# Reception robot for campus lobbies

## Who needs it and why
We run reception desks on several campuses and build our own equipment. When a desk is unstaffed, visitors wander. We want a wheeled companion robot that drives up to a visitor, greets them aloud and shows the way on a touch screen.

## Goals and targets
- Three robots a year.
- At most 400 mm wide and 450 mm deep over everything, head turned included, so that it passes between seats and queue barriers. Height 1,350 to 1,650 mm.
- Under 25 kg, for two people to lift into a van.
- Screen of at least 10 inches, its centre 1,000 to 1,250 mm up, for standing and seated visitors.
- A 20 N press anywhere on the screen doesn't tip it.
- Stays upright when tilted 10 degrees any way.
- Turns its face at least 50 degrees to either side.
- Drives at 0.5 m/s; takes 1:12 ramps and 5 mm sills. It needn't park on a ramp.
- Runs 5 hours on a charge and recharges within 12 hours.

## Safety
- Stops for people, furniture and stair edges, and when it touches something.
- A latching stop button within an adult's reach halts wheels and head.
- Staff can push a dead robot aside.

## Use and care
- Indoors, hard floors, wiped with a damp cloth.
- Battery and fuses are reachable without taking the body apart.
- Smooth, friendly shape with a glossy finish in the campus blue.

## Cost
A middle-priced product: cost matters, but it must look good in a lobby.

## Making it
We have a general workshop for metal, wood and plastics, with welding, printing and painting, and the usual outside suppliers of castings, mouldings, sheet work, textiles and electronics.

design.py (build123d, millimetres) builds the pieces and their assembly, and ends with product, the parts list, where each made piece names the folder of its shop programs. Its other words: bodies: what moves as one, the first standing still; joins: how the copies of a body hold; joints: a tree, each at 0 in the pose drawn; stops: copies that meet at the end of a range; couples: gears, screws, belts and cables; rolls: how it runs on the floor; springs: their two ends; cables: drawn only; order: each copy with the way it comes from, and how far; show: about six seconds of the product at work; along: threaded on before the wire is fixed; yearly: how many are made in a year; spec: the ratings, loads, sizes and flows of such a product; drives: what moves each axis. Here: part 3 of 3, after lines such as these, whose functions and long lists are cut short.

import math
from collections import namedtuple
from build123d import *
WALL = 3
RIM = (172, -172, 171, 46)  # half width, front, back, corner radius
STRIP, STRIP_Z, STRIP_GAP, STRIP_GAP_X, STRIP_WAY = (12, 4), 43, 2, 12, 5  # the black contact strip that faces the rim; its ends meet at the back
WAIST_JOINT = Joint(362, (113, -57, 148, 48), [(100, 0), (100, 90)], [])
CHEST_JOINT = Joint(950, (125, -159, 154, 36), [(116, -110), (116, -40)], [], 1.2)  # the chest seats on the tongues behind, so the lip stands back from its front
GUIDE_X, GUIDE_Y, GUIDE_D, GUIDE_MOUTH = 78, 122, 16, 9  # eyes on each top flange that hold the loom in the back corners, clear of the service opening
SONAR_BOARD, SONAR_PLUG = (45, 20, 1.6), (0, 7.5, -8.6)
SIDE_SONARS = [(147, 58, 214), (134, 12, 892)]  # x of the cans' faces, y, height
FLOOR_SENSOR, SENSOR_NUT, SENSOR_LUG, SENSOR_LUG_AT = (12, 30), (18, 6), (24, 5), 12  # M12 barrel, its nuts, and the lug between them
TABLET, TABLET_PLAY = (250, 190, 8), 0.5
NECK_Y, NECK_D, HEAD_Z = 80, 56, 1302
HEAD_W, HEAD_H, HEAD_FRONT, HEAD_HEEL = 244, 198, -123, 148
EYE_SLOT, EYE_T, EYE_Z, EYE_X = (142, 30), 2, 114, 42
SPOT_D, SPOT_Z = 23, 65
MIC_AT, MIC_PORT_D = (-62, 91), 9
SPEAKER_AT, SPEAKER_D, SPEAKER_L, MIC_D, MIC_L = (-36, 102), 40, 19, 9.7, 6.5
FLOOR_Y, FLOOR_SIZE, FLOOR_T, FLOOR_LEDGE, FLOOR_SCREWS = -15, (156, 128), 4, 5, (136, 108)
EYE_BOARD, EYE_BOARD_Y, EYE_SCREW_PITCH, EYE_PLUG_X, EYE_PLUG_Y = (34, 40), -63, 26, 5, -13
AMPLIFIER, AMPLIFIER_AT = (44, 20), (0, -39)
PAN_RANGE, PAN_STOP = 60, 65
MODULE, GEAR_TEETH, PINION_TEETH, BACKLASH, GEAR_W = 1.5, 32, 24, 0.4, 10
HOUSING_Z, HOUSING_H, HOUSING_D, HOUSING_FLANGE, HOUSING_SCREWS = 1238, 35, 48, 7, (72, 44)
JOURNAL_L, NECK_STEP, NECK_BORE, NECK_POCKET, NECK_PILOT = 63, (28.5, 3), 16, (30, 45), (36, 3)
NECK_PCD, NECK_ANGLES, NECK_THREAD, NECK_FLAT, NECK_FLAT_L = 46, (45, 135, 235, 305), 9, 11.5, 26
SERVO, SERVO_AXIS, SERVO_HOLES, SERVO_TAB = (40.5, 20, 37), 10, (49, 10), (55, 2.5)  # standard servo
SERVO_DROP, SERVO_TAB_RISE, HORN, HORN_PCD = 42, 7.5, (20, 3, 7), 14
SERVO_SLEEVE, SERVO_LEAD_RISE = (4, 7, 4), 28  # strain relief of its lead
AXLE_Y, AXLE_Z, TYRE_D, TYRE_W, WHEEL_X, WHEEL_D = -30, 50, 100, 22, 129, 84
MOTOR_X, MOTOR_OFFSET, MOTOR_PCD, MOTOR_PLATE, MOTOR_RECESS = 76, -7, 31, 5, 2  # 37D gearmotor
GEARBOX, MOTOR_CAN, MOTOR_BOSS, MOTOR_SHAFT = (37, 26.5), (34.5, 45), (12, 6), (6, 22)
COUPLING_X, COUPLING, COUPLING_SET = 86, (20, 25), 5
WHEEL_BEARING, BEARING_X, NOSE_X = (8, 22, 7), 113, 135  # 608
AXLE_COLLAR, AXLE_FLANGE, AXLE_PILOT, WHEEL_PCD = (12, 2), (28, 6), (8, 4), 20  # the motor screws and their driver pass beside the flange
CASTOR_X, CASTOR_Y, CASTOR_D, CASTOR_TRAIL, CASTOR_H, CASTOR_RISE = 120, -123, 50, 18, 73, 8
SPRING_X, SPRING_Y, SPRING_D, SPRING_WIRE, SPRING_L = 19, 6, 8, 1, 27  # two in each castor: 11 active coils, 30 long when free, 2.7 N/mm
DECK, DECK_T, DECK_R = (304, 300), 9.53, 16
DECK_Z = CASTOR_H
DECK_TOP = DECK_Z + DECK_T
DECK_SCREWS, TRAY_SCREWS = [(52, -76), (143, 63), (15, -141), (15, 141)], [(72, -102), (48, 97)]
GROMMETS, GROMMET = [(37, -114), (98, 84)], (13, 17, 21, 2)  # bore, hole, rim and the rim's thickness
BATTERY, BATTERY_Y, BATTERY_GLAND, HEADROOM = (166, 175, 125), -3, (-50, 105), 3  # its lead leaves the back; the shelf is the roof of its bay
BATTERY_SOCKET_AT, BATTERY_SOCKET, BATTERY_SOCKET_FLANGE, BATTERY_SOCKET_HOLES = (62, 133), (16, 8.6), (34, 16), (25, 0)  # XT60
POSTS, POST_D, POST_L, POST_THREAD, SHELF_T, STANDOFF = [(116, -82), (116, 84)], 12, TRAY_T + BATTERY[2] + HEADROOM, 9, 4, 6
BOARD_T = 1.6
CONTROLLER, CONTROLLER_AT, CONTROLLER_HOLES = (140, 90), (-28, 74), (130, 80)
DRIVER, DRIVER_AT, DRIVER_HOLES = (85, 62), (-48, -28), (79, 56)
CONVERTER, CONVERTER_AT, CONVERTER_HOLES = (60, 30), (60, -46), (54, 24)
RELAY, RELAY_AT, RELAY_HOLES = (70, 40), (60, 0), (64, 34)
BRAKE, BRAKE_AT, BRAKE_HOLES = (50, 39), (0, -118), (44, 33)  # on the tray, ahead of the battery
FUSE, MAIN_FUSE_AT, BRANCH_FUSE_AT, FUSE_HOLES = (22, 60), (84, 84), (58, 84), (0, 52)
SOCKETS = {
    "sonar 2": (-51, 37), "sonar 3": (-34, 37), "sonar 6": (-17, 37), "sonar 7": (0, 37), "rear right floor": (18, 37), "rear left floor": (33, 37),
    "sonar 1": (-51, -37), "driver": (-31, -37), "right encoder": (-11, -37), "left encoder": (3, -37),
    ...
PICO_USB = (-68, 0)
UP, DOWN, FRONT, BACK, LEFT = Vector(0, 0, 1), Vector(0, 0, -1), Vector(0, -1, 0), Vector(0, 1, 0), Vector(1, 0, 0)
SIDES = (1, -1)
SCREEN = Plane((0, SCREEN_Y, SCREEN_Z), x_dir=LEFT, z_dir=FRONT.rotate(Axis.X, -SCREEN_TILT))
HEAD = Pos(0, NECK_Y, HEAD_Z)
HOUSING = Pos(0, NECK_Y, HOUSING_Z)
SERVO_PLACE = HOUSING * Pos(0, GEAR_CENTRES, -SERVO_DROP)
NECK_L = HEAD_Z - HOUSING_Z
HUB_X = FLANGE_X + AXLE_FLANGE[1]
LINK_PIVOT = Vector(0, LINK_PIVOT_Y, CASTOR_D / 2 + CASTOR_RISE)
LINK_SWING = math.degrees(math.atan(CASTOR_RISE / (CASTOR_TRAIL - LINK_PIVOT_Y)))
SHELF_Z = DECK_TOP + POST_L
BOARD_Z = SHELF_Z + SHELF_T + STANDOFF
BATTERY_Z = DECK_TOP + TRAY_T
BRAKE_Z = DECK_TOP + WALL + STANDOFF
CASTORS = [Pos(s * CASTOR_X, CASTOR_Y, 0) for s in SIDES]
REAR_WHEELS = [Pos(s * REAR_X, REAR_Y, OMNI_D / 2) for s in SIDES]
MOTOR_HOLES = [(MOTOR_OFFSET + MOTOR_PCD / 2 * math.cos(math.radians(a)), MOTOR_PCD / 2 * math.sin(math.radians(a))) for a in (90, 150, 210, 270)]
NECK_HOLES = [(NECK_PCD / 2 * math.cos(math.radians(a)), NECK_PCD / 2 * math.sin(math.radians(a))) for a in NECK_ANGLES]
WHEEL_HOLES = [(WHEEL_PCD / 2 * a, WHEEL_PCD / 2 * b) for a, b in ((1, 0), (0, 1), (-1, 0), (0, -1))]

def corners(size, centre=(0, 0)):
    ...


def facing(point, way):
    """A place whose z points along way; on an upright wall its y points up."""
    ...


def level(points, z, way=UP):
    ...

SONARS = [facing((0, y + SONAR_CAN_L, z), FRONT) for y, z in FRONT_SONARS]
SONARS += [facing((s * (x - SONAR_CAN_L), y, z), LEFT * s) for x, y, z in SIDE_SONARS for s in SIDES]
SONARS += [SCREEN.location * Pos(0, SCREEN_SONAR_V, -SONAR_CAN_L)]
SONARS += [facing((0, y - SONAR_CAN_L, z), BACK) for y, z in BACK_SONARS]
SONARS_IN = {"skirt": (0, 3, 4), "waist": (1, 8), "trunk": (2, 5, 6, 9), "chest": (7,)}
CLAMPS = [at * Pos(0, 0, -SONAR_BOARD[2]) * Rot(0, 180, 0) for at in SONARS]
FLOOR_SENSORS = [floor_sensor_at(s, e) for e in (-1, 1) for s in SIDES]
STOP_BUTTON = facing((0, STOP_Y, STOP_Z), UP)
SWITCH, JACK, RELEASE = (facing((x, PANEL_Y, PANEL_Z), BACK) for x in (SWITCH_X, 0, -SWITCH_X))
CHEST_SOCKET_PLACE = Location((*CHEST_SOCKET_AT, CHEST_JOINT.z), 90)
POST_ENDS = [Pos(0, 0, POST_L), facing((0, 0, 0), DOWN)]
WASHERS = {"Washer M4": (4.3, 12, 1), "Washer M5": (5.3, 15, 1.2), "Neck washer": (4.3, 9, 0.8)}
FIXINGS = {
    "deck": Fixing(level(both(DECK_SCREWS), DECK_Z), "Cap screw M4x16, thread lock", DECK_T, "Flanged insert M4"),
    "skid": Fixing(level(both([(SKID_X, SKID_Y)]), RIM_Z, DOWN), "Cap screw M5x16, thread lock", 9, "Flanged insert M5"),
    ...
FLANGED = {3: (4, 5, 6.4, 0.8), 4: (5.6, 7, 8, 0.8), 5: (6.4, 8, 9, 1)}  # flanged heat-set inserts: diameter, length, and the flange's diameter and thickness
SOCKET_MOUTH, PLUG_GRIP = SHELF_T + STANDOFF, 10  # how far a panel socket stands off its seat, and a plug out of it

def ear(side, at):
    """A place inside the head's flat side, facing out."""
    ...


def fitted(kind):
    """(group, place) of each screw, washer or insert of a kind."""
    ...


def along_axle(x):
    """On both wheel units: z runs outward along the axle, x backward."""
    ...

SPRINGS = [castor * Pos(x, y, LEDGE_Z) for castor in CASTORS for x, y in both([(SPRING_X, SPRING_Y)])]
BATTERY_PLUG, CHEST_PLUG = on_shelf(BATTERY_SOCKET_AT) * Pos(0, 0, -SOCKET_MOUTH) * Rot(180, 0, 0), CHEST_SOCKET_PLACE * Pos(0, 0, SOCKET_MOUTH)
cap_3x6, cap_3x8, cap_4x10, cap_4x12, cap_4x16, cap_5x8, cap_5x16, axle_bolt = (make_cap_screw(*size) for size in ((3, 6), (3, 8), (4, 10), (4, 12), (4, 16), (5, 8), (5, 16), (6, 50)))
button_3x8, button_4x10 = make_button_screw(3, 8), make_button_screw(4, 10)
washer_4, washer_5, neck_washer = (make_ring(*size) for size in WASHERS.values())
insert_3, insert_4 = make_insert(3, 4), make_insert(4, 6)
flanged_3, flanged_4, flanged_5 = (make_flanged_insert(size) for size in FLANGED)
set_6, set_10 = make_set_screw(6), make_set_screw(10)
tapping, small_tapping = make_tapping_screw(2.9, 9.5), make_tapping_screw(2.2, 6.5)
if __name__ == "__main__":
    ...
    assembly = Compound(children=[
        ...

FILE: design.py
        *[at * cap_5x16 for _, at in fitted("Cap screw M5x16, thread lock")],  # Cap screw M5x16, thread lock
        *[at * washer_4 for _, at in fitted("Washer M4")],  # Washer M4
        *[at * washer_5 for _, at in fitted("Washer M5")],  # Washer M5
        *[at * neck_washer for _, at in fitted("Neck washer")],  # Neck washer
        *[at * button_3x8 for _, at in fitted("Button screw M3x8")],  # Button screw M3x8
        *[at * button_4x10 for _, at in fitted("Button screw M4x10")],  # Button screw M4x10
        *[at * tapping for _, at in fitted("Tapping screw")],  # Tapping screw
        *[at * small_tapping for _, at in fitted("Small tapping screw")],  # Small tapping screw
        *[at * set_10 for _, at in fitted("Set screw M4x10, thread lock")],  # Set screw M4x10, thread lock
        *[at * insert_3 for _, at in fitted("Insert M3")],  # Insert M3
        *[at * insert_4 for _, at in fitted("Insert M4")],  # Insert M4
        *[at * flanged_3 for _, at in fitted("Flanged insert M3")],  # Flanged insert M3
        *[at * flanged_4 for _, at in fitted("Flanged insert M4")],  # Flanged insert M4
        *[at * flanged_5 for _, at in fitted("Flanged insert M5")],  # Flanged insert M5
    ])


# ================================================================ names of the copies
def copies(piece, *numbers):
    return [f"{piece}-{n}" for n in numbers]


def of_kind(kind, group):
    return [f"{kind}-{n}" for n, (owner, _) in enumerate(fitted(kind), 1) if owner == group]


def screws(group):
    return of_kind(FIXINGS[group].screw, group)


def inserts(group):
    return of_kind(FIXINGS[group].insert, group)


def share(names, unit):
    """The half of a list that belongs to wheel unit 1 or 2."""
    half = len(names) // 2
    return names[half * (unit - 1):half * unit]


def rings(bearing, ring, *numbers):
    return copies(f"{bearing} bearing {ring} ring", *numbers)


UNIT_NAMES = {1: "left", 2: "right"}
CORNER_NAMES = {1: "front left", 2: "front right", 3: "rear left", 4: "rear right"}
INSERTS_IN = {
    "Base-1": ("deck", "skid"), "Skirt-1": ("skirt", "waist", "hatch"), "Waist-1": ("trunk", "cover"), "Trunk-1": ("chest", "tongue"), "Chest-1": ("cradle", "bezel", "housing"),
    "Battery tray-1": ("brake",), "Shelf-1": ("boards",), "Neck gear-1": ("gear",), "Head shell-1": ("head",), "Head floor-1": ("eyes", "amplifier"),
}


# ================================================================ order of assembly
def put(names, way=None, travel=0):
    step = {"put": [names] if isinstance(names, str) else names}
    return step | {"from": list(way), "travel": travel} if way is not None else step


def guided(names, *moves):
    return put(names) | {"path": [list(move) for move in moves]}


def group(name, *steps):
    return {"group": name, "steps": list(steps)}


def outward(place):
    return Plane(place).z_dir


def drive_in(fixing, travel):
    return put(screws(fixing), outward(FIXINGS[fixing].places[0]), travel)


def drive_in_with_washers(fixing, travel):
    """The washers come captive on their screws."""
    way, washers = outward(FIXINGS[fixing].places[0]), of_kind(FIXINGS[fixing].washer, fixing)
    return [group(f"{fixing} screws", put(screws(fixing)), put(washers, -way, 20)), put(f"@{fixing} screws", way, travel)]


def fit_floor_sensor(n):
    place = Plane(FLOOR_SENSORS[n - 1])
    return [put(f"Sensor nut-{n}", place.y_dir, 40), put(f"Floor sensor-{n}", place.z_dir, 70), put(f"Sensor nut-{n + len(FLOOR_SENSORS)}", place.z_dir, 50)]


def set_inserts(piece, travel=30):
    return [put(inserts(fixing), outward(FIXINGS[fixing].places[0]), travel) for fixing in INSERTS_IN[piece]]


def fit_sonars(section, way_out):
    """Each sonar, its clamp and its screws come in through the section's open end."""
    steps = []
    for k in SONARS_IN[section]:
        for names in (f"Sonar-{k + 1}", f"Sonar clamp-{k + 1}", screws("sonar")[2 * k:2 * k + 2]):
            steps.append(guided(names, outward(CLAMPS[k]) * 70, way_out * 380))
    return steps


def wheel_unit(n):
    """Both bearings go on while the axle's pilot can stand on an anvil; coupling and motor follow."""
    out, top = LEFT * SIDES[n - 1], UP * SIDES[n - 1]
    inner, outer = 2 * n - 1, 2 * n
    return [
        group(f"wheel {n}", put(f"Wheel-{n}"), put(f"Tyre-{n}", -out, 30)),
        group(f"axle {n}", put(f"Axle-{n}"), put(rings("Wheel", "inner", outer) + rings("Wheel", "outer", outer), -out, 45)),
        group(f"wheel unit {n}",
              put(f"Carrier-{n}"), put(share(inserts("carrier"), n), UP, 10),
              put(f"@axle {n}", out, 45),
              put(rings("Wheel", "inner", inner) + rings("Wheel", "outer", inner), -out, 55),
              put(f"E-clip-{n}", top, 30),
              put(f"Coupling-{n}", -out, 45),
              put([f"Gearmotor-{n}", f"Gearmotor shaft-{n}"], -out, 100),
              put(share(screws("motor"), n), out, 80),
              put(copies("Set screw M4x6, thread lock", inner, outer), top, 25),
              put(f"@wheel {n}", out, 25),
              put(share(screws("wheel"), n), out, 20)),
    ]


def rear_unit(n):
    out = LEFT * SIDES[n - 1]
    return group(f"rear unit {n}", put(f"Rear fork-{n}"), put(share(inserts("fork"), n), UP, 10), put([f"Omni wheel-{n}", f"Omni wheel sleeve-{n}"], DOWN, 50),
                 put(f"Axle bolt-{n}", out, 55), put(f"Axle nut-{n}", -out, 15))


def castor(n):
    return [*(f"Castor {piece}-{n}" for piece in ("plate", "fork", "link", "wheel")), *copies("Castor spring", 2 * n - 1, 2 * n)]


SLOPE = SCREEN.z_dir
ORDER = [
    put("Base-1"), *set_inserts("Base-1"),
    put(copies("Skid", 1, 2), DOWN, 20), drive_in("skid", 30), *[step for n in CORNER_NAMES for step in fit_floor_sensor(n)],
    put("Contact strip-1") | {"in_place": "wound"},
    *wheel_unit(1), *wheel_unit(2), rear_unit(1), rear_unit(2),
    group("chassis",
          put("Deck-1"), put(copies("Grommet", 1, 2, 3, 4), UP, 15),
          put(copies("Post", 1, 2, 3, 4), UP, 40), drive_in("post", 30),
          put(castor(1), DOWN, 80), put(castor(2), DOWN, 80), drive_in("castor", 90),
          put("@rear unit 1", DOWN, 80), put("@rear unit 2", DOWN, 80), drive_in("fork", 40),
          put("@wheel unit 1", DOWN, 110), put("@wheel unit 2", DOWN, 110), drive_in("carrier", 40)),
    put("@chassis", UP, 80), drive_in("deck", 160),
    group("tray", put("Battery tray-1"), *set_inserts("Battery tray-1", 50), put("Brake relay-1", UP, 50), drive_in("brake", 50)),
    put("@tray", UP, 160), drive_in("tray", 160),
    group("electrics", put("Shelf-1"), *set_inserts("Shelf-1"),
          put(["Controller board-1", "Motor driver-1", "Converter-1", "Motor relay-1", "Main fuse-1", "Branch fuse-1", "Battery socket-1"], UP, 25), drive_in("boards", 40)),
    put("@electrics", UP, 30), *drive_in_with_washers("shelf", 50),
    group("skirt", put("Skirt-1"), *set_inserts("Skirt-1"), *fit_sonars("skirt", DOWN),
          put(["Main switch-1", "Release switch-1", "Charge socket-1"], BACK, 40), guided("Socket nut-1", FRONT * 40, DOWN * 300)),
    put("@skirt", UP, 240), *drive_in_with_washers("skirt", 70),
    group("waist", put("Waist-1"), *set_inserts("Waist-1"), *fit_sonars("waist", UP)),
    put("@waist", UP, 30), *drive_in_with_washers("waist", 330),
    group("trunk", put("Trunk-1"), *set_inserts("Trunk-1"), *fit_sonars("trunk", UP), put("Chest socket-1", UP, 40), drive_in("chest socket", 40)),
    put("@trunk", UP, 30), *drive_in_with_washers("trunk", 330),
    group("head shell", put("Head shell-1"), *set_inserts("Head shell-1"), put("Eye window-1", FRONT, 10),
          guided("Presence sensor-1", BACK * 80, DOWN * 100), guided(screws("presence"), BACK * 80, DOWN * 100),
          *[guided([f"Speaker-{n}", f"Microphone-{n}"], LEFT * -70 * side, DOWN * 140) for n, side in zip(UNIT_NAMES, SIDES)]),
    group("head", put("Head floor-1"), *set_inserts("Head floor-1"), put("Neck-1", DOWN, 20), *drive_in_with_washers("neck", 130),
          put("Amplifier-1", UP, 130), drive_in("amplifier", 130), put(copies("Eye board", 1, 2), FRONT, 30), drive_in("eyes", 30),
          put("@head shell", UP, 150), drive_in("head", 140)),
    group("neck drive", put("Neck housing-1"),
          put(rings("Neck", "inner", 1) + rings("Neck", "outer", 1), UP, 15), put(rings("Neck", "inner", 2) + rings("Neck", "outer", 2), DOWN, 25),
          put(["Servo-1", "Servo output-1"], BACK, 40), drive_in("servo", 30), put("Pinion-1", DOWN, 20), drive_in("pinion", 20)),
    group("neck gear", put("Neck gear-1"), *set_inserts("Neck gear-1")),
    group("chest", put("Chest-1"), *set_inserts("Chest-1", 310),
          *[guided(names, -SLOPE * 60, DOWN * 300) for names in ("Sonar-8", "Sonar clamp-8", screws("sonar")[14:16])],
          guided("@neck drive", DOWN * 60, FRONT * 50, DOWN * 250), drive_in("housing", 310),
          put("@head", UP, 80), put("@neck gear", DOWN, 270), drive_in("gear", 250), put("Retaining ring-1", DOWN, 270),
          guided("Stop button-1", UP * 39, BACK * 100), put("Stop button nut-1", DOWN, 145)),
    put("@chest", UP, 30),
    *drive_in_with_washers("chest", 560), *drive_in_with_washers("tongue", 50), guided("Chest plug-1", UP * 160, FRONT * 350),
    put("Cradle-1", SLOPE, 200), drive_in("cradle", 200), put("Tablet pad-1", SLOPE, 200), put("Tablet-1", SLOPE, 200), put("Bezel-1", SLOPE, 200), drive_in("bezel", 200),
    put("Battery-1", BACK, 300), put("Battery strap-1") | {"in_place": "tied"}, guided("Battery plug-1", DOWN * 20, BACK * 80),
    put("Hatch-1", BACK, 30), drive_in("hatch", 30), put("Service cover-1", BACK, 30), drive_in("cover", 30),
]


# ================================================================ cables
def cable(d, colour, *points, bodies=("frame", "frame"), change=1):
    """A lead through corner points, each corner rounded; from the corner numbered change on it belongs to the second body."""
    points = [Vector(p) for p in points]
    legs = [b - a for a, b in zip(points, points[1:])]
    through = [[bodies[0], points[0], legs[0].normalized()]]
    for k, (before, after) in enumerate(zip(legs, legs[1:]), 1):
        room = min(before.length * (0.9 if k == 1 else 0.48), after.length * (0.9 if k == len(legs) - 1 else 0.48))
        cut = min(room, max(5 * d * math.tan(math.radians(before.get_angle(after)) / 2), 2 * d))
        body = bodies[k >= change]
        through += [[body, points[k] - before.normalized() * cut, before.normalized()], [body, points[k] + after.normalized() * cut, after.normalized()]]
    through.append([bodies[1], points[-1], legs[-1].normalized()])
    return {"d": d, "finish": f"{colour} rubber", "through": [[body, list(p), list(way)] for body, p, way in through]}

def cores(d, colours, *points, **more):
    """Single cores that run side by side along one way."""
    through, colours = cable(d, "", *points, **more)["through"], colours.split()
    way = Vector(through[0][2])
    across, shifts = way.cross(UP if abs(way.Z) < 0.9 else BACK).normalized() * (d + 0.2), []
    for _, _, ahead in through:
        ahead = Vector(ahead)
        across, way = across - (way + ahead) * (across.dot(ahead) / (1 + way.dot(ahead))), ahead
        shifts.append(across)
    return [{"d": d, "finish": f"{colour} rubber", "through": [[body, list(Vector(at) + shift * (k - (len(colours) - 1) / 2)), ahead] for (body, at, ahead), shift in zip(through, shifts)]}
            for k, colour in enumerate(colours)]


def terminal(module, x, y, height=0):
    """A point on a board of the shelf."""
    return Vector(module[0] + x, module[1] + y, BOARD_Z + BOARD_T + height)


def plugged(name, rise=28):
    """The first two points of a lead that leaves a socket of the controller."""
    start = terminal(CONTROLLER_AT, *SOCKETS[name])
    return [start, start + UP * rise]


def hop(d, colour, start, end, rise):
    """A link from terminal to terminal over the shelf."""
    return cable(d, colour, start, (start.X, start.Y, BOARD_Z + rise), (end.X, end.Y, BOARD_Z + rise), end)


# where each lead lies in the guides: side, and place in the eye
RISERS = {"chest": (1, -2, 0), "sonar 6": (1, 5.5, 0), "sonar 10": (1, 3.5, 5), "usb": (-1, 3, 3), "sonar 2": (-1, 3, -3), "sonar 3": (-1, -3, 3), "sonar 7": (-1, -3, -3)}
CHEST_LEADS = ["sonar 8", "tablet", "amplifier", "eyes", "presence", "servo", "stop"]


def riser(name, top):
    """From the controller up a back corner, through the guides on the flanges."""
    side, across, y = RISERS[name]
    x, y = side * GUIDE_X + across, GUIDE_Y + y
    usb = terminal(CONTROLLER_AT, *PICO_USB, 3)
    start = [usb, usb - LEFT * 26, usb - LEFT * 26 + UP * 45] if name == "usb" else plugged(name, 40)
    return [*start, (x, y, WAIST_JOINT.z - 40), (x, y, top)]


def from_chest_plug(name):
    """The leads of chest and head are crimped side by side into one plug."""
    start = (CHEST_PLUG * Pos(3.8 * (CHEST_LEADS.index(name) - 3), 0, PLUG_GRIP)).position
    return [start, start + UP * 35]


def into_sonar(k, run=30):
    return [(SONARS[k] * Pos(SONAR_PLUG) * Pos(0, 0, -run)).position, (SONARS[k] * Pos(SONAR_PLUG)).position]


def up_the_front(lane, top):
    """Between battery and front wall."""
    return [(lane, -100, BATTERY_Z + BATTERY[2] - 5), (lane, -76, top)]


def in_head(x, y, z):
    return (HEAD * Pos(x, y, z)).position


def up_the_neck(x, y, top=45):
    return [(x, NECK_Y + y, HOUSING_Z - JOURNAL_L - 60), in_head(x, y, top)]


def at_tablet(v):
    return [(SCREEN.location * Pos(TABLET[0] / 2 + 6, v, w)).position for w in (-50, -TABLET[2] - 1)]


def at_amplifier(x, y, rise=30):
    top = in_head(AMPLIFIER_AT[0] + x, AMPLIFIER_AT[1] + y, FLOOR_T + STANDOFF + BOARD_T + 7)
    return [top + UP * rise, top]


def at_eye(x, run=28):
    return [in_head(x, EYE_BOARD_Y + run, EYE_Z + EYE_PLUG_Y), in_head(x, EYE_BOARD_Y, EYE_Z + EYE_PLUG_Y)]


def at_brake(x, y, rise):
    start = Vector(BRAKE_AT[0] + x, BRAKE_AT[1] + y, BRAKE_Z + BOARD_T + 10)
    return [start, start + UP * rise]


def wheel_leads(n):
    """The motor's black core goes straight to the brake relay, its red one by way of the release switch."""
    s, side, tail = SIDES[n - 1], UNIT_NAMES[n], AXLE_Y + MOTOR_OFFSET - MOTOR_CAN[0] / 2
    motor, (hole_x, hole_y) = terminal(DRIVER_AT, 21 * s, -25, 12), GROMMETS[0]
    red, black, signal = ((s * (hole_x + x), hole_y + y) for x, y in ((1.5, 3), (-1.5, 3), (-3.5, -2.5)))
    under_deck = lambda x, y, at: [(x * s, tail, AXLE_Z), (x * s, y, AXLE_Z), (*at, AXLE_Z + 6)]
    to_brake = at_brake(20 * s, -6, 20)

    def to_release(lane, z):
        tab = (RELEASE * Pos(-2.4 * s, z, -17)).position
        return [*up_the_front(lane * s, tab.Z - 14), tab + FRONT * 40, tab]

    return [
        cable(2.8, "black", *under_deck(24, -100, black), (*black, to_brake[1].Z), *to_brake[::-1]),
        cable(2.8, "red", *under_deck(28, -100, red), (*red, DECK_TOP + 70), *to_release(39, 1.5)),
        cable(2.8, "red", *at_brake(20 * s, 0, 56), *to_release(36, -1.5)),
        *cores(2.8, "red black", *at_brake(20 * s, 6, 36), *up_the_front(52 * s, BOARD_Z + 40), motor + UP * 30, motor),
        cable(3.5, "grey", *under_deck(15, -115, signal), (*signal, DECK_TOP + 70), *up_the_front(44 * s, BOARD_Z + 52), *plugged(f"{side} encoder", 50)[::-1]),
    ]


def up_the_back(s, shift=0):
    """Through a rear grommet, and past the shelf's edge."""
    x, y = GROMMETS[1][0], GROMMETS[1][1] + shift
    return [(x * s, y, AXLE_Z + 10), (x * s, y, DECK_TOP + 50), ((x + 12) * s, y + 22, SHELF_Z - 30), ((x + 12) * s, y + 22, BOARD_Z + 56)]


def floor_lead(n):
    s, name = SIDES[(n - 1) % 2], f"{CORNER_NAMES[n]} floor"
    tail, bend = ((FLOOR_SENSORS[n - 1] * Pos(0, 0, FLOOR_SENSOR[1] + run)).position for run in (0, 8))
    front = [(bend.X, bend.Y, DECK_TOP + 70), *up_the_front(62 * s, BOARD_Z + 62)]
    rear = [(bend.X + 8 * s, GROMMETS[1][1] + 8, AXLE_Z + 10), *up_the_back(s, 2)]
    return cable(3, "black", tail, bend, *(front if name.startswith("front") else rear), *plugged(name, 60)[::-1])


def ear_leads(s):
    speaker, microphone = ((HEAD * ear(s, at) * Pos(0, 0, -depth)).position for at, depth in ((SPEAKER_AT, SPEAKER_L), (MIC_AT, MIC_L)))
    return [
        *cores(1.4, "red black", *at_amplifier(11 * s, 4, 50)[::-1], speaker - LEFT * 20 * s, speaker, bodies=("head", "head")),
        *cores(1.2, "white black", *at_amplifier(11 * s, -4, 40)[::-1], in_head(70 * s, -44, 66), microphone - LEFT * 20 * s, microphone, bodies=("head", "head")),
    ]


GLAND = Vector(BATTERY_GLAND[0], BATTERY_Y + BATTERY[1] / 2 + 7, BATTERY_Z + BATTERY_GLAND[1])
PLUG_END = (BATTERY_PLUG * Pos(0, 0, PLUG_GRIP)).position
PLUS, MINUS = (Vector(BATTERY_SOCKET_AT[0] + 3.6 * s, BATTERY_SOCKET_AT[1], BOARD_Z + 8) for s in SIDES)
DRIVER_PLUS, DRIVER_MINUS = (terminal(DRIVER_AT, 5 * s, -25, 12) for s in SIDES)
DECK_BOND = Vector(5 - DECK_SCREWS[1][0], DECK_SCREWS[1][1], DECK_TOP)  # a ring terminal under one screw ties the deck to the battery's minus
COILS = terminal(RELAY_AT, 23, 0, 10)
FUSE_IN, FUSE_OUT = terminal(MAIN_FUSE_AT, 0, 16, 12), terminal(MAIN_FUSE_AT, 0, -16, 12)
BRANCH_IN, BRANCH_OUT = (terminal(BRANCH_FUSE_AT, 0, y, 12) for y in (-16, 16))
CONVERTER_PLUS, CONVERTER_MINUS, CONVERTER_IN, CONVERTER_OUT = (terminal(CONVERTER_AT, x, y, 10) for x, y in ((19, 3), (19, -3), (19, 0), (-19, 0)))
SWITCH_TABS = [(SWITCH * Pos(x, 0, -17)).position for x in (-3, 3)]
JACK_TABS = [(JACK * Pos(x, 0, -13)).position for x in (-2, 2)]
TO_HEAD = dict(bodies=("frame", "head"), change=3)

# Rails
#   12.8 V battery (30 A) -> XT60 plug -> 15 A main fuse -> motor relay (30 A) -> dual H-bridge -> brake relay -> release switch (10 A) -> gearmotors, 1.5 mm2 cores
#     A motor takes 1.7 A at its rated 1 N m, and would take 5.4 A stalled. The bridge holds it to 4 A: 2.5 N m, the most that its gearbox bears.
#     The controller reads both currents and both encoders: it drops the motor relay after 1 s over 1.7 A, or 0.3 s after a driven wheel stands still.
#     With both motors stalled and the 5 V rail at its most, the battery gives 11 A.
#   12.8 V behind the main fuse -> 5 A branch fuse -> charge socket (14.6 V, 3 A), and main switch (2.8 A) -> converter and the controller's battery divider
#   5 V, 8 A from the converter, 1 mm2 -> controller, 5.6 A at most. Every branch leaves it through a resettable fuse that trips under what its cores and pins bear:
#     tablet (1.5 A) and amplifier (1.4 A), each held at 2 A and tripped at 4 A; stop rail (2.4 A), 2.6 and 5 A; all on 0.5 mm2 cores and 5 A pins
#     eyes and presence sensor (0.1 A), floor sensors (0.1 A), and the Pico (0.15 A), each 0.5 and 1 A
#   5 V stop rail, through the stop button's normally closed contact -> servo (2 A stalled), and through a fuse of 0.75 and 1.5 A the coils of motor and brake relay (0.4 A), whose low side the Pico holds on
#   3.3 V, 90 mA from the Pico -> ten sonars, both encoders and the contact strip
# Stop: the button takes the supply from the servo and from both relays; the bridge goes dead, the brake relay shorts both motors, and the logic stays on.
#   A reset of the Pico or the main switch drops both relays too. The robot has no holding brake, and creeps if it is stopped on a ramp.
# Release: the switch parts both motors from bridge and brake relay alike, with or without power, so that the robot can be wheeled by its waist and can't drive meanwhile.
# Edges: the floor sensors' spots lead the castors by 123 and the tyres by 198. The controller brakes at 1.2 m/s2, which asks a friction of 0.15 and leaves the rear wheels down:
#   from 0.5 m/s the robot stops in 114, with 20 ms of delay. The back spots lead the rear wheels by 92; from 0.3 m/s it stops in 44, at a friction of 0.3.
# Inputs: each sonar, encoder and floor sensor and the contact strip has a sheathed lead with a keyed plug at the controller, which fires the sonars in turn, each back one with a front one.
#   A touch of the strip or a break in its lead stops both wheels.
#   Servo, stop button, eyes, presence sensor, sonar 8 and the supplies of tablet and amplifier share one 18-core loom, which parts at the chest's seam;
#   the tablet talks to the controller by USB, and to the amplifier, which drives the speakers and reads the microphones, by a lead through the neck.
CABLES = [
    *cores(4, "red black", GLAND, GLAND + BACK * 45, (0, PLUG_END.Y, PLUG_END.Z - 60), PLUG_END + DOWN * 60, PLUG_END),
    hop(4, "red", PLUS, FUSE_IN, 36),
    cable(4, "black", MINUS, MINUS + UP * 40, (44, 20, BOARD_Z + 68), DRIVER_MINUS + UP * 50, DRIVER_MINUS),
    cable(2.5, "green", DRIVER_MINUS, DRIVER_MINUS + UP * 22, (-114, 10, BOARD_Z + 36), (-114, 10, SHELF_Z - 20), DECK_BOND + UP * 40, DECK_BOND),
    hop(4, "red", FUSE_OUT, terminal(RELAY_AT, -23, 6, 14), 36),
    hop(4, "red", terminal(RELAY_AT, -23, -6, 14), DRIVER_PLUS, 36),
    hop(4, "red", FUSE_OUT + LEFT * 5, BRANCH_IN, 32),
    cable(2.5, "red", BRANCH_OUT - LEFT * 4, BRANCH_OUT - LEFT * 4 + UP * 40, SWITCH_TABS[0] + FRONT * 30, SWITCH_TABS[0]),
    cable(2.5, "red", SWITCH_TABS[1], SWITCH_TABS[1] + FRONT * 45, CONVERTER_PLUS + UP * 50, CONVERTER_PLUS),
    hop(2.5, "black", CONVERTER_MINUS, DRIVER_MINUS, 44),
    *cores(1.6, "red black", *plugged("battery", 30), CONVERTER_IN + UP * 24, CONVERTER_IN),
    cable(2.5, "red", JACK_TABS[0], JACK_TABS[0] + FRONT * 30, BRANCH_OUT + LEFT * 4 + UP * 34, BRANCH_OUT + LEFT * 4),
    cable(2.5, "black", JACK_TABS[1], JACK_TABS[1] + FRONT * 22, MINUS + UP * 30, MINUS),
    *cores(2.4, "red black", *plugged("supply", 42), CONVERTER_OUT + UP * 32, CONVERTER_OUT),
    *cores(1.6, "yellow blue", *plugged("coil", 32), COILS + UP * 22, COILS),
    *cores(1.6, "yellow blue", COILS + FRONT * 3, COILS + FRONT * 3 + UP * 26, *up_the_front(72, BOARD_Z + 36)[::-1], *at_brake(0, 16, 60)[::-1]),
    cable(3.5, "grey", *plugged("driver", 30), terminal(DRIVER_AT, 0, 26, 30), terminal(DRIVER_AT, 0, 26, 8)),
    *wheel_leads(1), *wheel_leads(2), *[floor_lead(n) for n in CORNER_NAMES],
    cable(3, "black", (0, RIM[2], STRIP_Z), (0, GROMMETS[1][1] - 2, STRIP_Z), *up_the_back(1, -2), *plugged("strip", 52)[::-1]),
    cable(3, "grey", *plugged("sonar 1", 34), (0, -25, BOARD_Z + 26), *into_sonar(0)),
    cable(3, "grey", *plugged("sonar 4", 40), (113, SIDE_SONARS[0][1], BOARD_Z + 42), *into_sonar(3, 13)),
    cable(3, "grey", *plugged("sonar 5", 30), (-113, SIDE_SONARS[0][1], BOARD_Z + 32), *into_sonar(4, 13)),
    *[cable(3, "grey", *riser(f"sonar {k + 1}", SONARS[k].position.Z - 70), *into_sonar(k)) for k in (1, 2, 5, 6, 9)],
    cable(3, "grey", *plugged("sonar 9", 60), *into_sonar(8)),
    cable(10, "black", *riser("chest", CHEST_JOINT.z - 170), *[(CHEST_SOCKET_PLACE * Pos(0, 0, z)).position for z in (-70, -8)]),
    cable(3, "grey", *from_chest_plug("sonar 8"), (0, 24, 1150), *into_sonar(7, 22)),
    *cores(1.8, "red yellow", *from_chest_plug("stop"), *[(STOP_BUTTON * Pos(0, 0, z)).position for z in (-60, -38)]),
    *cores(1.8, "brown red orange", *from_chest_plug("servo"),
           *[(SERVO_PLACE * Pos(*at)).position for at in ((-50, -26, -86), (-50, 0, SERVO_LEAD_RISE), (-SERVO_AXIS - SERVO_SLEEVE[0], 0, SERVO_LEAD_RISE))]),
    cable(3.5, "black", *riser("usb", CHEST_JOINT.z + 50), *at_tablet(-10)),
    *cores(1.8, "red black", *from_chest_plug("tablet"), *at_tablet(0)),
    cable(3, "black", *at_tablet(10)[::-1], (30, 70, 1085), *up_the_neck(3, -3, 50), *at_amplifier(4, 0), bodies=("frame", "head"), change=4),
    *cores(1.8, "red black", *from_chest_plug("amplifier"), *up_the_neck(-3, -3, 50), *at_amplifier(-4, 0), **TO_HEAD),
    cable(3, "grey", *from_chest_plug("presence"), *up_the_neck(-3, 3, SPOT_Z), in_head(0, HEAD_FRONT + WALL + 12, SPOT_Z), **TO_HEAD),
    *cores(1.4, "red blue", *from_chest_plug("eyes"), *up_the_neck(3, 3, 80), *at_eye(EYE_X + EYE_PLUG_X), **TO_HEAD),
    *cores(1.4, "red blue", *at_eye(EYE_X - EYE_PLUG_X, 20)[::-1], *at_eye(EYE_PLUG_X - EYE_X, 20), bodies=("head", "head")),
    *ear_leads(1), *ear_leads(-1),
]


# ================================================================ product
def made(name, material, finish, **more):
    return name, {"folder": name.lower().replace(" ", "_"), "material": material, "finish": finish, **more}


def bought(name, what, finish=None, material=None, grams=None, **more):
    return name, {key: value for key, value in dict(bought=what, finish=finish, material=material, grams=grams, **more).items() if value is not None}


def thread(d, pitch, start, end, male=False):
    return {"male": male, "d": d, "pitch": pitch, "from": list(start), "to": list(end)}


def tapped(d, pitch, places, depth):
    return [thread(d, pitch, at.position, (at * Pos(0, 0, -depth)).position) for at in places]


def hinge(name, on, moves, at, axis, **more):
    return {"name": name, "type": "hinge", "on": on, "moves": moves, "at": list(at), "axis": list(axis), **more}


BLUE, BLACK, GREY = "#0896d4 paint", "black plastic", "dark grey plastic"
PATCH = "with nylon patch"  # DIN 267-28: the screws are bought with their lock on, and go in dry
GEARMOTOR = "DC gear motor 37D 12 V 100:1, 110 rpm, 3.4 N m and 5.4 A stall, with Hall encoder, suppressed"
CASTOR = "spring-loaded swivel castor 50 mm, polyurethane wheel, plate 50 x 50, 8 mm travel from 10 N to 26 N, 35 kg on its stop"
OMNI_WHEEL = "omni wheel 60 mm, two rows of polyurethane rollers, ball bearings on a 6 mm sleeve, 15 kg"
SERVO_UNIT = "standard servo MG996R 5 V, 0.95 N m stall, with potentiometer and disc horn"

product = {
    "name": "Campus reception robot",
    "yearly": 3,
    "pieces": dict([
        made("Base", "PETG", BLACK),
        made("Deck", "mild steel S235", "zinc steel", threads=[hole for fixing, d, pitch in (("tray", 4, 0.7), ("castor", 5, 0.8))
                                                               for hole in tapped(d, pitch, [Pos(0, 0, -DECK_Z) * at for at in FIXINGS[fixing].places], DECK_T)]),
        *[made(name, "PETG", BLUE) for name in ("Skirt", "Hatch", "Waist", "Service cover", "Trunk", "Chest", "Head shell", "Head floor")],
        *[made(name, "PETG", GREY) for name in ("Cradle", "Sonar clamp", "Battery tray", "Shelf")],
        *[made(name, "PA12", GREY) for name in ("Carrier", "Wheel", "Rear fork", "Neck housing")],
        *[made(name, "PA12", "white plastic") for name in ("Neck gear", "Pinion", "Skid")],
        made("Bezel", "acrylic", "#dfe2ea plastic"),
        made("Eye window", "acrylic", "#e6e4ff plastic"),
        made("Tablet pad", "foam", "black foam"),
        made("Neck", "aluminium 6061-T6", "aluminium", threads=tapped(4, 0.7, level(NECK_HOLES, NECK_L), NECK_THREAD)),
        made("Axle", "stainless steel 303", "stainless steel", threads=tapped(4, 0.7, level(WHEEL_HOLES, HUB_X - NOSE_X), AXLE_FLANGE[1])),
        made("Post", "aluminium 6061-T6", "aluminium", threads=tapped(4, 0.7, POST_ENDS, POST_THREAD)),
        made("Controller board", "FR4", "green plastic"),
        made("Eye board", "FR4", "white plastic"),
        bought("Tablet", "kiosk tablet 11 inch with touch screen, 5 V inlet and two USB host ports", "#d5ead8 plastic", "glass", 520),
        bought("Sonar", "ultrasonic ranging sensor HC-SR04P 3.3 V", BLACK, "FR4", 9),
        bought("Presence sensor", "passive infrared sensor HC-SR501 5 V", "#9aa0a6 plastic", "HDPE", 7),
        bought("Speaker", "loudspeaker 40 mm 4 ohm 3 W", BLACK, "steel", 28),
        bought("Microphone", "electret microphone 9.7 mm", BLACK, "aluminium", 1),
        bought("Amplifier", "USB audio module 5 V with 2 x 3 W amplifier and microphone inputs", "blue plastic", "FR4", 8),
        bought("Floor sensor", "laser diffuse sensor M12 5 V, NPN, with background suppression at 200 mm", "light grey plastic", "brass", 25, threads=[thread(12, 1, (0, 0, 0), (0, 0, FLOOR_SENSOR[1]), True)]),
        bought("Servo", SERVO_UNIT, BLACK, "PA6-GF30", 50),
        bought("Servo output", SERVO_UNIT, "aluminium", "aluminium", 5, threads=tapped(3, 0.5, level(corners((HORN_PCD, 0)), -HORN[2], DOWN), HORN[1])),
        bought("Gearmotor", GEARMOTOR, "steel", "steel", 290, threads=tapped(3, 0.5, level(MOTOR_HOLES, 0), 5)),
        bought("Gearmotor shaft", GEARMOTOR, "steel", "steel", 10),
        bought("Coupling", "jaw coupling 20 x 25, bores 6 and 8, 5 N m", "aluminium", "aluminium", 18,
               threads=tapped(4, 0.7, [facing((0, COUPLING[0] / 2, z), BACK) for z in (COUPLING_SET, COUPLING[1] - COUPLING_SET)], 6)),
        bought("Tyre", "solid rubber tyre 100 x 22, bore 84", "black rubber", "rubber NR", 58),
        bought("Castor plate", CASTOR, "zinc steel", "steel", 55),
        bought("Castor fork", CASTOR, "zinc steel", "steel", 65),
        bought("Castor link", CASTOR, "zinc steel", "steel", 24),
        bought("Castor spring", CASTOR, "steel", "spring steel", 2),
        bought("Castor wheel", CASTOR, GREY, "TPU", 38),
        bought("Omni wheel", OMNI_WHEEL, "#6f6c28 plastic", "TPU", 70),
        bought("Omni wheel sleeve", OMNI_WHEEL, "steel", "steel", 11),
        bought("Contact strip", "self-adhesive contact strip 12 x 4, normally open, closes at 5 N, four-wire lead", "black rubber", "rubber EPDM", 70, flexible=True),
        bought("Battery", "LiFePO4 battery 12.8 V 30 Ah with protection board (BMS), thermistor and flying lead", BLACK, "ABS", 3700),
        bought("Battery strap", "hook-and-loop cinch strap 20 x 850", "black fabric", "fabric", 10, flexible=True),
        bought("Battery socket", "panel socket XT60, 30 A", "yellow plastic", "PA6", 6),
        bought("Battery plug", "plug XT60, 30 A", "yellow plastic", "PA6", 4),
        bought("Chest socket", "panel socket 18-way, 3 mm pitch, 5 A a pin", BLACK, "PA6", 8),
        bought("Chest plug", "latching plug 18-way, 3 mm pitch, 5 A a pin", BLACK, "PA6", 6),
        bought("Motor driver", "dual H-bridge motor driver module 12 V, 2 x 10 A, 30 A peak, with current limit set to 4 A, current outputs and thermal cut-out", "#5a2d82 plastic", "FR4", 48),
        bought("Converter", "step-down converter module 12 V to 5 V 8 A", "blue plastic", "FR4", 38),
        bought("Motor relay", "power relay module 30 A, 5 V coil", "blue plastic", "FR4", 45),
        bought("Brake relay", "relay module with two changeover contacts 16 A, 5 V coils", "blue plastic", "FR4", 38),
        bought("Main fuse", "blade fuse holder with 15 A fuse", BLACK, "PA6", 25),
        bought("Branch fuse", "blade fuse holder with 5 A fuse", BLACK, "PA6", 25),
        bought("Grommet", "rubber grommet, bore 13, for a 17 mm hole in 3/8 inch plate", "black rubber", "rubber EPDM", 2),
        bought("Retaining ring", "retaining ring DIN 471 25 x 1.2", "blackened steel", "spring steel", 2, flexible=True),
        bought("Main switch", "SWITCH rocker"),
        bought("Release switch", "snap-in rocker switch KCD1, two poles, 10 A", BLACK, "PA6", 5),
        bought("Charge socket", "JACK 5.5x2.1"),
        bought("Socket nut", "ISO4035 M8x1"),
        bought("Stop button", "emergency stop button 22 mm, latching at 15 N, normally closed, 6 A", "red plastic", "PA6", 45, threads=[thread(22, 1, (0, 0, 0), (0, 0, -14), True)]),
        bought("Stop button nut", "panel nut M22 x 1", BLACK, "PA6", 3, threads=[thread(22, 1, (0, 0, 0), (0, 0, 5))]),
        *[bought(f"{place} bearing {ring} ring", f"BEARING {size}") for place, size in (("Wheel", 608), ("Neck", 6805)) for ring in ("inner", "outer")],
        bought("Cap screw M3x6", "ISO4762 M3x6"),
        *[bought(f"Cap screw {size}, thread lock", f"ISO4762 {size} {PATCH}") for size in ("M3x8", "M4x10", "M4x12", "M4x16", "M5x8", "M5x16")],
        *[bought(name, "captive washer {} x {} x {}".format(*size), "zinc steel", "steel") for name, size in WASHERS.items()],
        *[bought(f"Button screw {size}", f"ISO7380 {size}", "blackened steel") for size in ("M3x8", "M4x10")],
        *[bought(f"Set screw {size}, thread lock", f"ISO4026 {size} {PATCH}") for size in ("M4x6", "M4x10")],
        *[bought(f"Insert {size[:2]}", f"INSERT {size}") for size in ("M3x4", "M4x6")],
        *[bought(f"Flanged insert M{size}", f"knurled heat-set insert M{size} x {FLANGED[size][1]} with a flange of {FLANGED[size][2]}", "brass", "brass",
                 threads=tapped(size, pitch, [Pos()], FLANGED[size][1])) for size, pitch in ((3, 0.5), (4, 0.7), (5, 0.8))],
        bought("Tapping screw", "TAPPING 2.9x9.5"),
        bought("Small tapping screw", "TAPPING 2.2x6.5"),
        bought("Axle bolt", "ISO4762 M6x50"),
        bought("Axle nut", "ISO7040 M6"),
        bought("Sensor nut", "ISO4035 M12x1"),
        bought("E-clip", "DIN6799 6"),
    ]),
    "bodies": {
        "frame": ["Base-1"],
        **{f"{side} wheel": [f"{piece}-{n}" for piece in ("Axle", "Wheel", "Tyre", "E-clip", "Coupling", "Gearmotor shaft")]
           + copies("Set screw M4x6, thread lock", 2 * n - 1, 2 * n) + rings("Wheel", "inner", 2 * n - 1, 2 * n) + share(screws("wheel"), n) for n, side in UNIT_NAMES.items()},
        **{f"{side} castor": [f"Castor fork-{n}", *copies("Castor spring", 2 * n - 1, 2 * n)] for n, side in UNIT_NAMES.items()},
        **{f"{side} {piece.lower()}": [f"{piece}-{n}"] for piece in ("Castor link", "Castor wheel", "Omni wheel") for n, side in UNIT_NAMES.items()},
        "head": [f"{piece}-1" for piece in ("Neck", "Neck gear", "Retaining ring", "Head floor", "Head shell", "Eye window", "Presence sensor", "Amplifier")]
        + [name for piece in ("Eye board", "Speaker", "Microphone", "Neck bearing inner ring") for name in copies(piece, 1, 2)]
        + screws("neck") + of_kind("Neck washer", "neck") + screws("presence") + [name for fixing in ("gear", "head", "eyes", "amplifier") for name in screws(fixing) + inserts(fixing)],
        "pinion": ["Pinion-1", "Servo output-1", *screws("pinion")],
    },
    "joins": [
        # the knurled inserts are melted in with an iron, not pressed cold
        *[[name, piece, "press"] for piece, fixings in INSERTS_IN.items() for fixing in fixings for name in inserts(fixing)],
        *[[name, f"{piece}-{n}", "press"] for piece, fixing in (("Carrier", "carrier"), ("Rear fork", "fork")) for n in UNIT_NAMES for name in share(inserts(fixing), n)],
        # only the outer rings are tight; the axles' inner rings are a push fit, kept between a shoulder and a clip
        *[[name, f"{piece}-{n}", "press"] for piece, ring in (("Carrier", "outer"), ("Axle", "inner")) for n in UNIT_NAMES for name in rings("Wheel", ring, 2 * n - 1, 2 * n)],
        *[[name, "Neck housing-1", "press"] for name in rings("Neck", "outer", 1, 2)],  # their inner rings lie between the neck's shoulder and the gear's hub
        *[[f"Tyre-{n}", f"Wheel-{n}", "glue"] for n in UNIT_NAMES],
        *[[name, "Head shell-1", "glue"] for name in ["Eye window-1", *copies("Speaker", 1, 2), *copies("Microphone", 1, 2)]],
        ["Battery strap-1", "Battery tray-1", "tie"],  # drawn tight round battery and tray, and closed by hook and loop
        *[[f"{name} plug-1", f"{name} socket-1", "press"] for name in ("Battery", "Chest")],
        ["Contact strip-1", "Base-1", "glue"],
        *[[name, "Skirt-1", "snap"] for name in ("Main switch-1", "Release switch-1")],
        ["Retaining ring-1", "Neck-1", "snap"],
        *[[name, "Deck-1", "snap"] for name in copies("Grommet", 1, 2, 3, 4)],
    ],
    "joints": [
        *[hinge(f"{side} wheel", "frame", f"{side} wheel", along_axle(WHEEL_X + TYRE_W / 2)[n - 1].position, LEFT) for n, side in UNIT_NAMES.items()],
        *[hinge(f"{side} omni wheel", "frame", f"{side} omni wheel", REAR_WHEELS[n - 1].position, LEFT) for n, side in UNIT_NAMES.items()],
        *[hinge(f"{side} castor swivel", "frame", f"{side} castor", CASTORS[n - 1].position + UP * (CASTOR_H - 10), UP) for n, side in UNIT_NAMES.items()],
        *[hinge(f"{side} castor link", f"{side} castor", f"{side} castor link", CASTORS[n - 1].position + LINK_PIVOT, LEFT, range=[0, LINK_SWING]) for n, side in UNIT_NAMES.items()],
        *[hinge(f"{side} castor wheel", f"{side} castor link", f"{side} castor wheel", CASTORS[n - 1].position + Vector(0, CASTOR_TRAIL, CASTOR_D / 2), LEFT) for n, side in UNIT_NAMES.items()],
        hinge("head pan", "frame", "head", HOUSING.position, UP, range=[-PAN_RANGE, PAN_RANGE]),
        hinge("pinion", "frame", "pinion", SERVO_PLACE.position, UP),
    ],
    "stops": [{"joint": f"{side} castor link", "at": at, "between": [f"Castor link-{n}", f"Castor fork-{n}"]} for n, side in UNIT_NAMES.items() for at in (0, LINK_SWING)],
    "couples": [{"follows": "pinion", "drive": "head pan", "ratio": -GEAR_TEETH / PINION_TEETH, "between": ["Pinion-1", "Neck gear-1"]}],
    "springs": [{"copy": f"Castor spring-{k}", "from": [f"{side} castor link", list(SPRINGS[k - 1].position)], "to": [f"{side} castor", list(SPRINGS[k - 1].position + UP * SPRING_L)]}
                for n, side in UNIT_NAMES.items() for k in (2 * n - 1, 2 * n)],
    "rolls": {"along": list(FRONT), "wheels": [[f"{side} {joint}", f"{piece}-{n}"] for joint, piece in (("wheel", "Tyre"), ("omni wheel", "Omni wheel"), ("castor wheel", "Castor wheel"))
                                               for n, side in UNIT_NAMES.items()]},
    "drives": [
        *[{"joint": f"{side} wheel", "by": [f"Gearmotor-{n}", f"Gearmotor shaft-{n}"], "rated": 1.0, "peak": 2.5, "speed": 570, "brake": False} for n, side in UNIT_NAMES.items()],
        {"joint": "head pan", "by": ["Servo-1", "Servo output-1"], "rated": 0.4, "peak": 1.15, "speed": 60, "brake": False},
    ],
    "cables": CABLES,
    "order": ORDER,
    "show": [
        {"move": {"roll": 600}, "seconds": 2},
        {"light": True, "move": {"head pan": 55}, "seconds": 1},
        {"move": {"head pan": -55}, "seconds": 1.8},
        {"move": {"head pan": 0}, "seconds": 0.9},
        {"move": {"roll": 1000}, "seconds": 1.3},
    ],
    "spec": {
        "size": [2 * (RIM[0] + STRIP[1]), None, HEAD_Z + HEAD_H],
        "grams": 18000,
        "volts": 12.8, "watts": 55, "run_hours": 5,
        "loads": [{"on": "Tablet-1", "newtons": 20, "way": list(-SLOPE)}],
    },
}
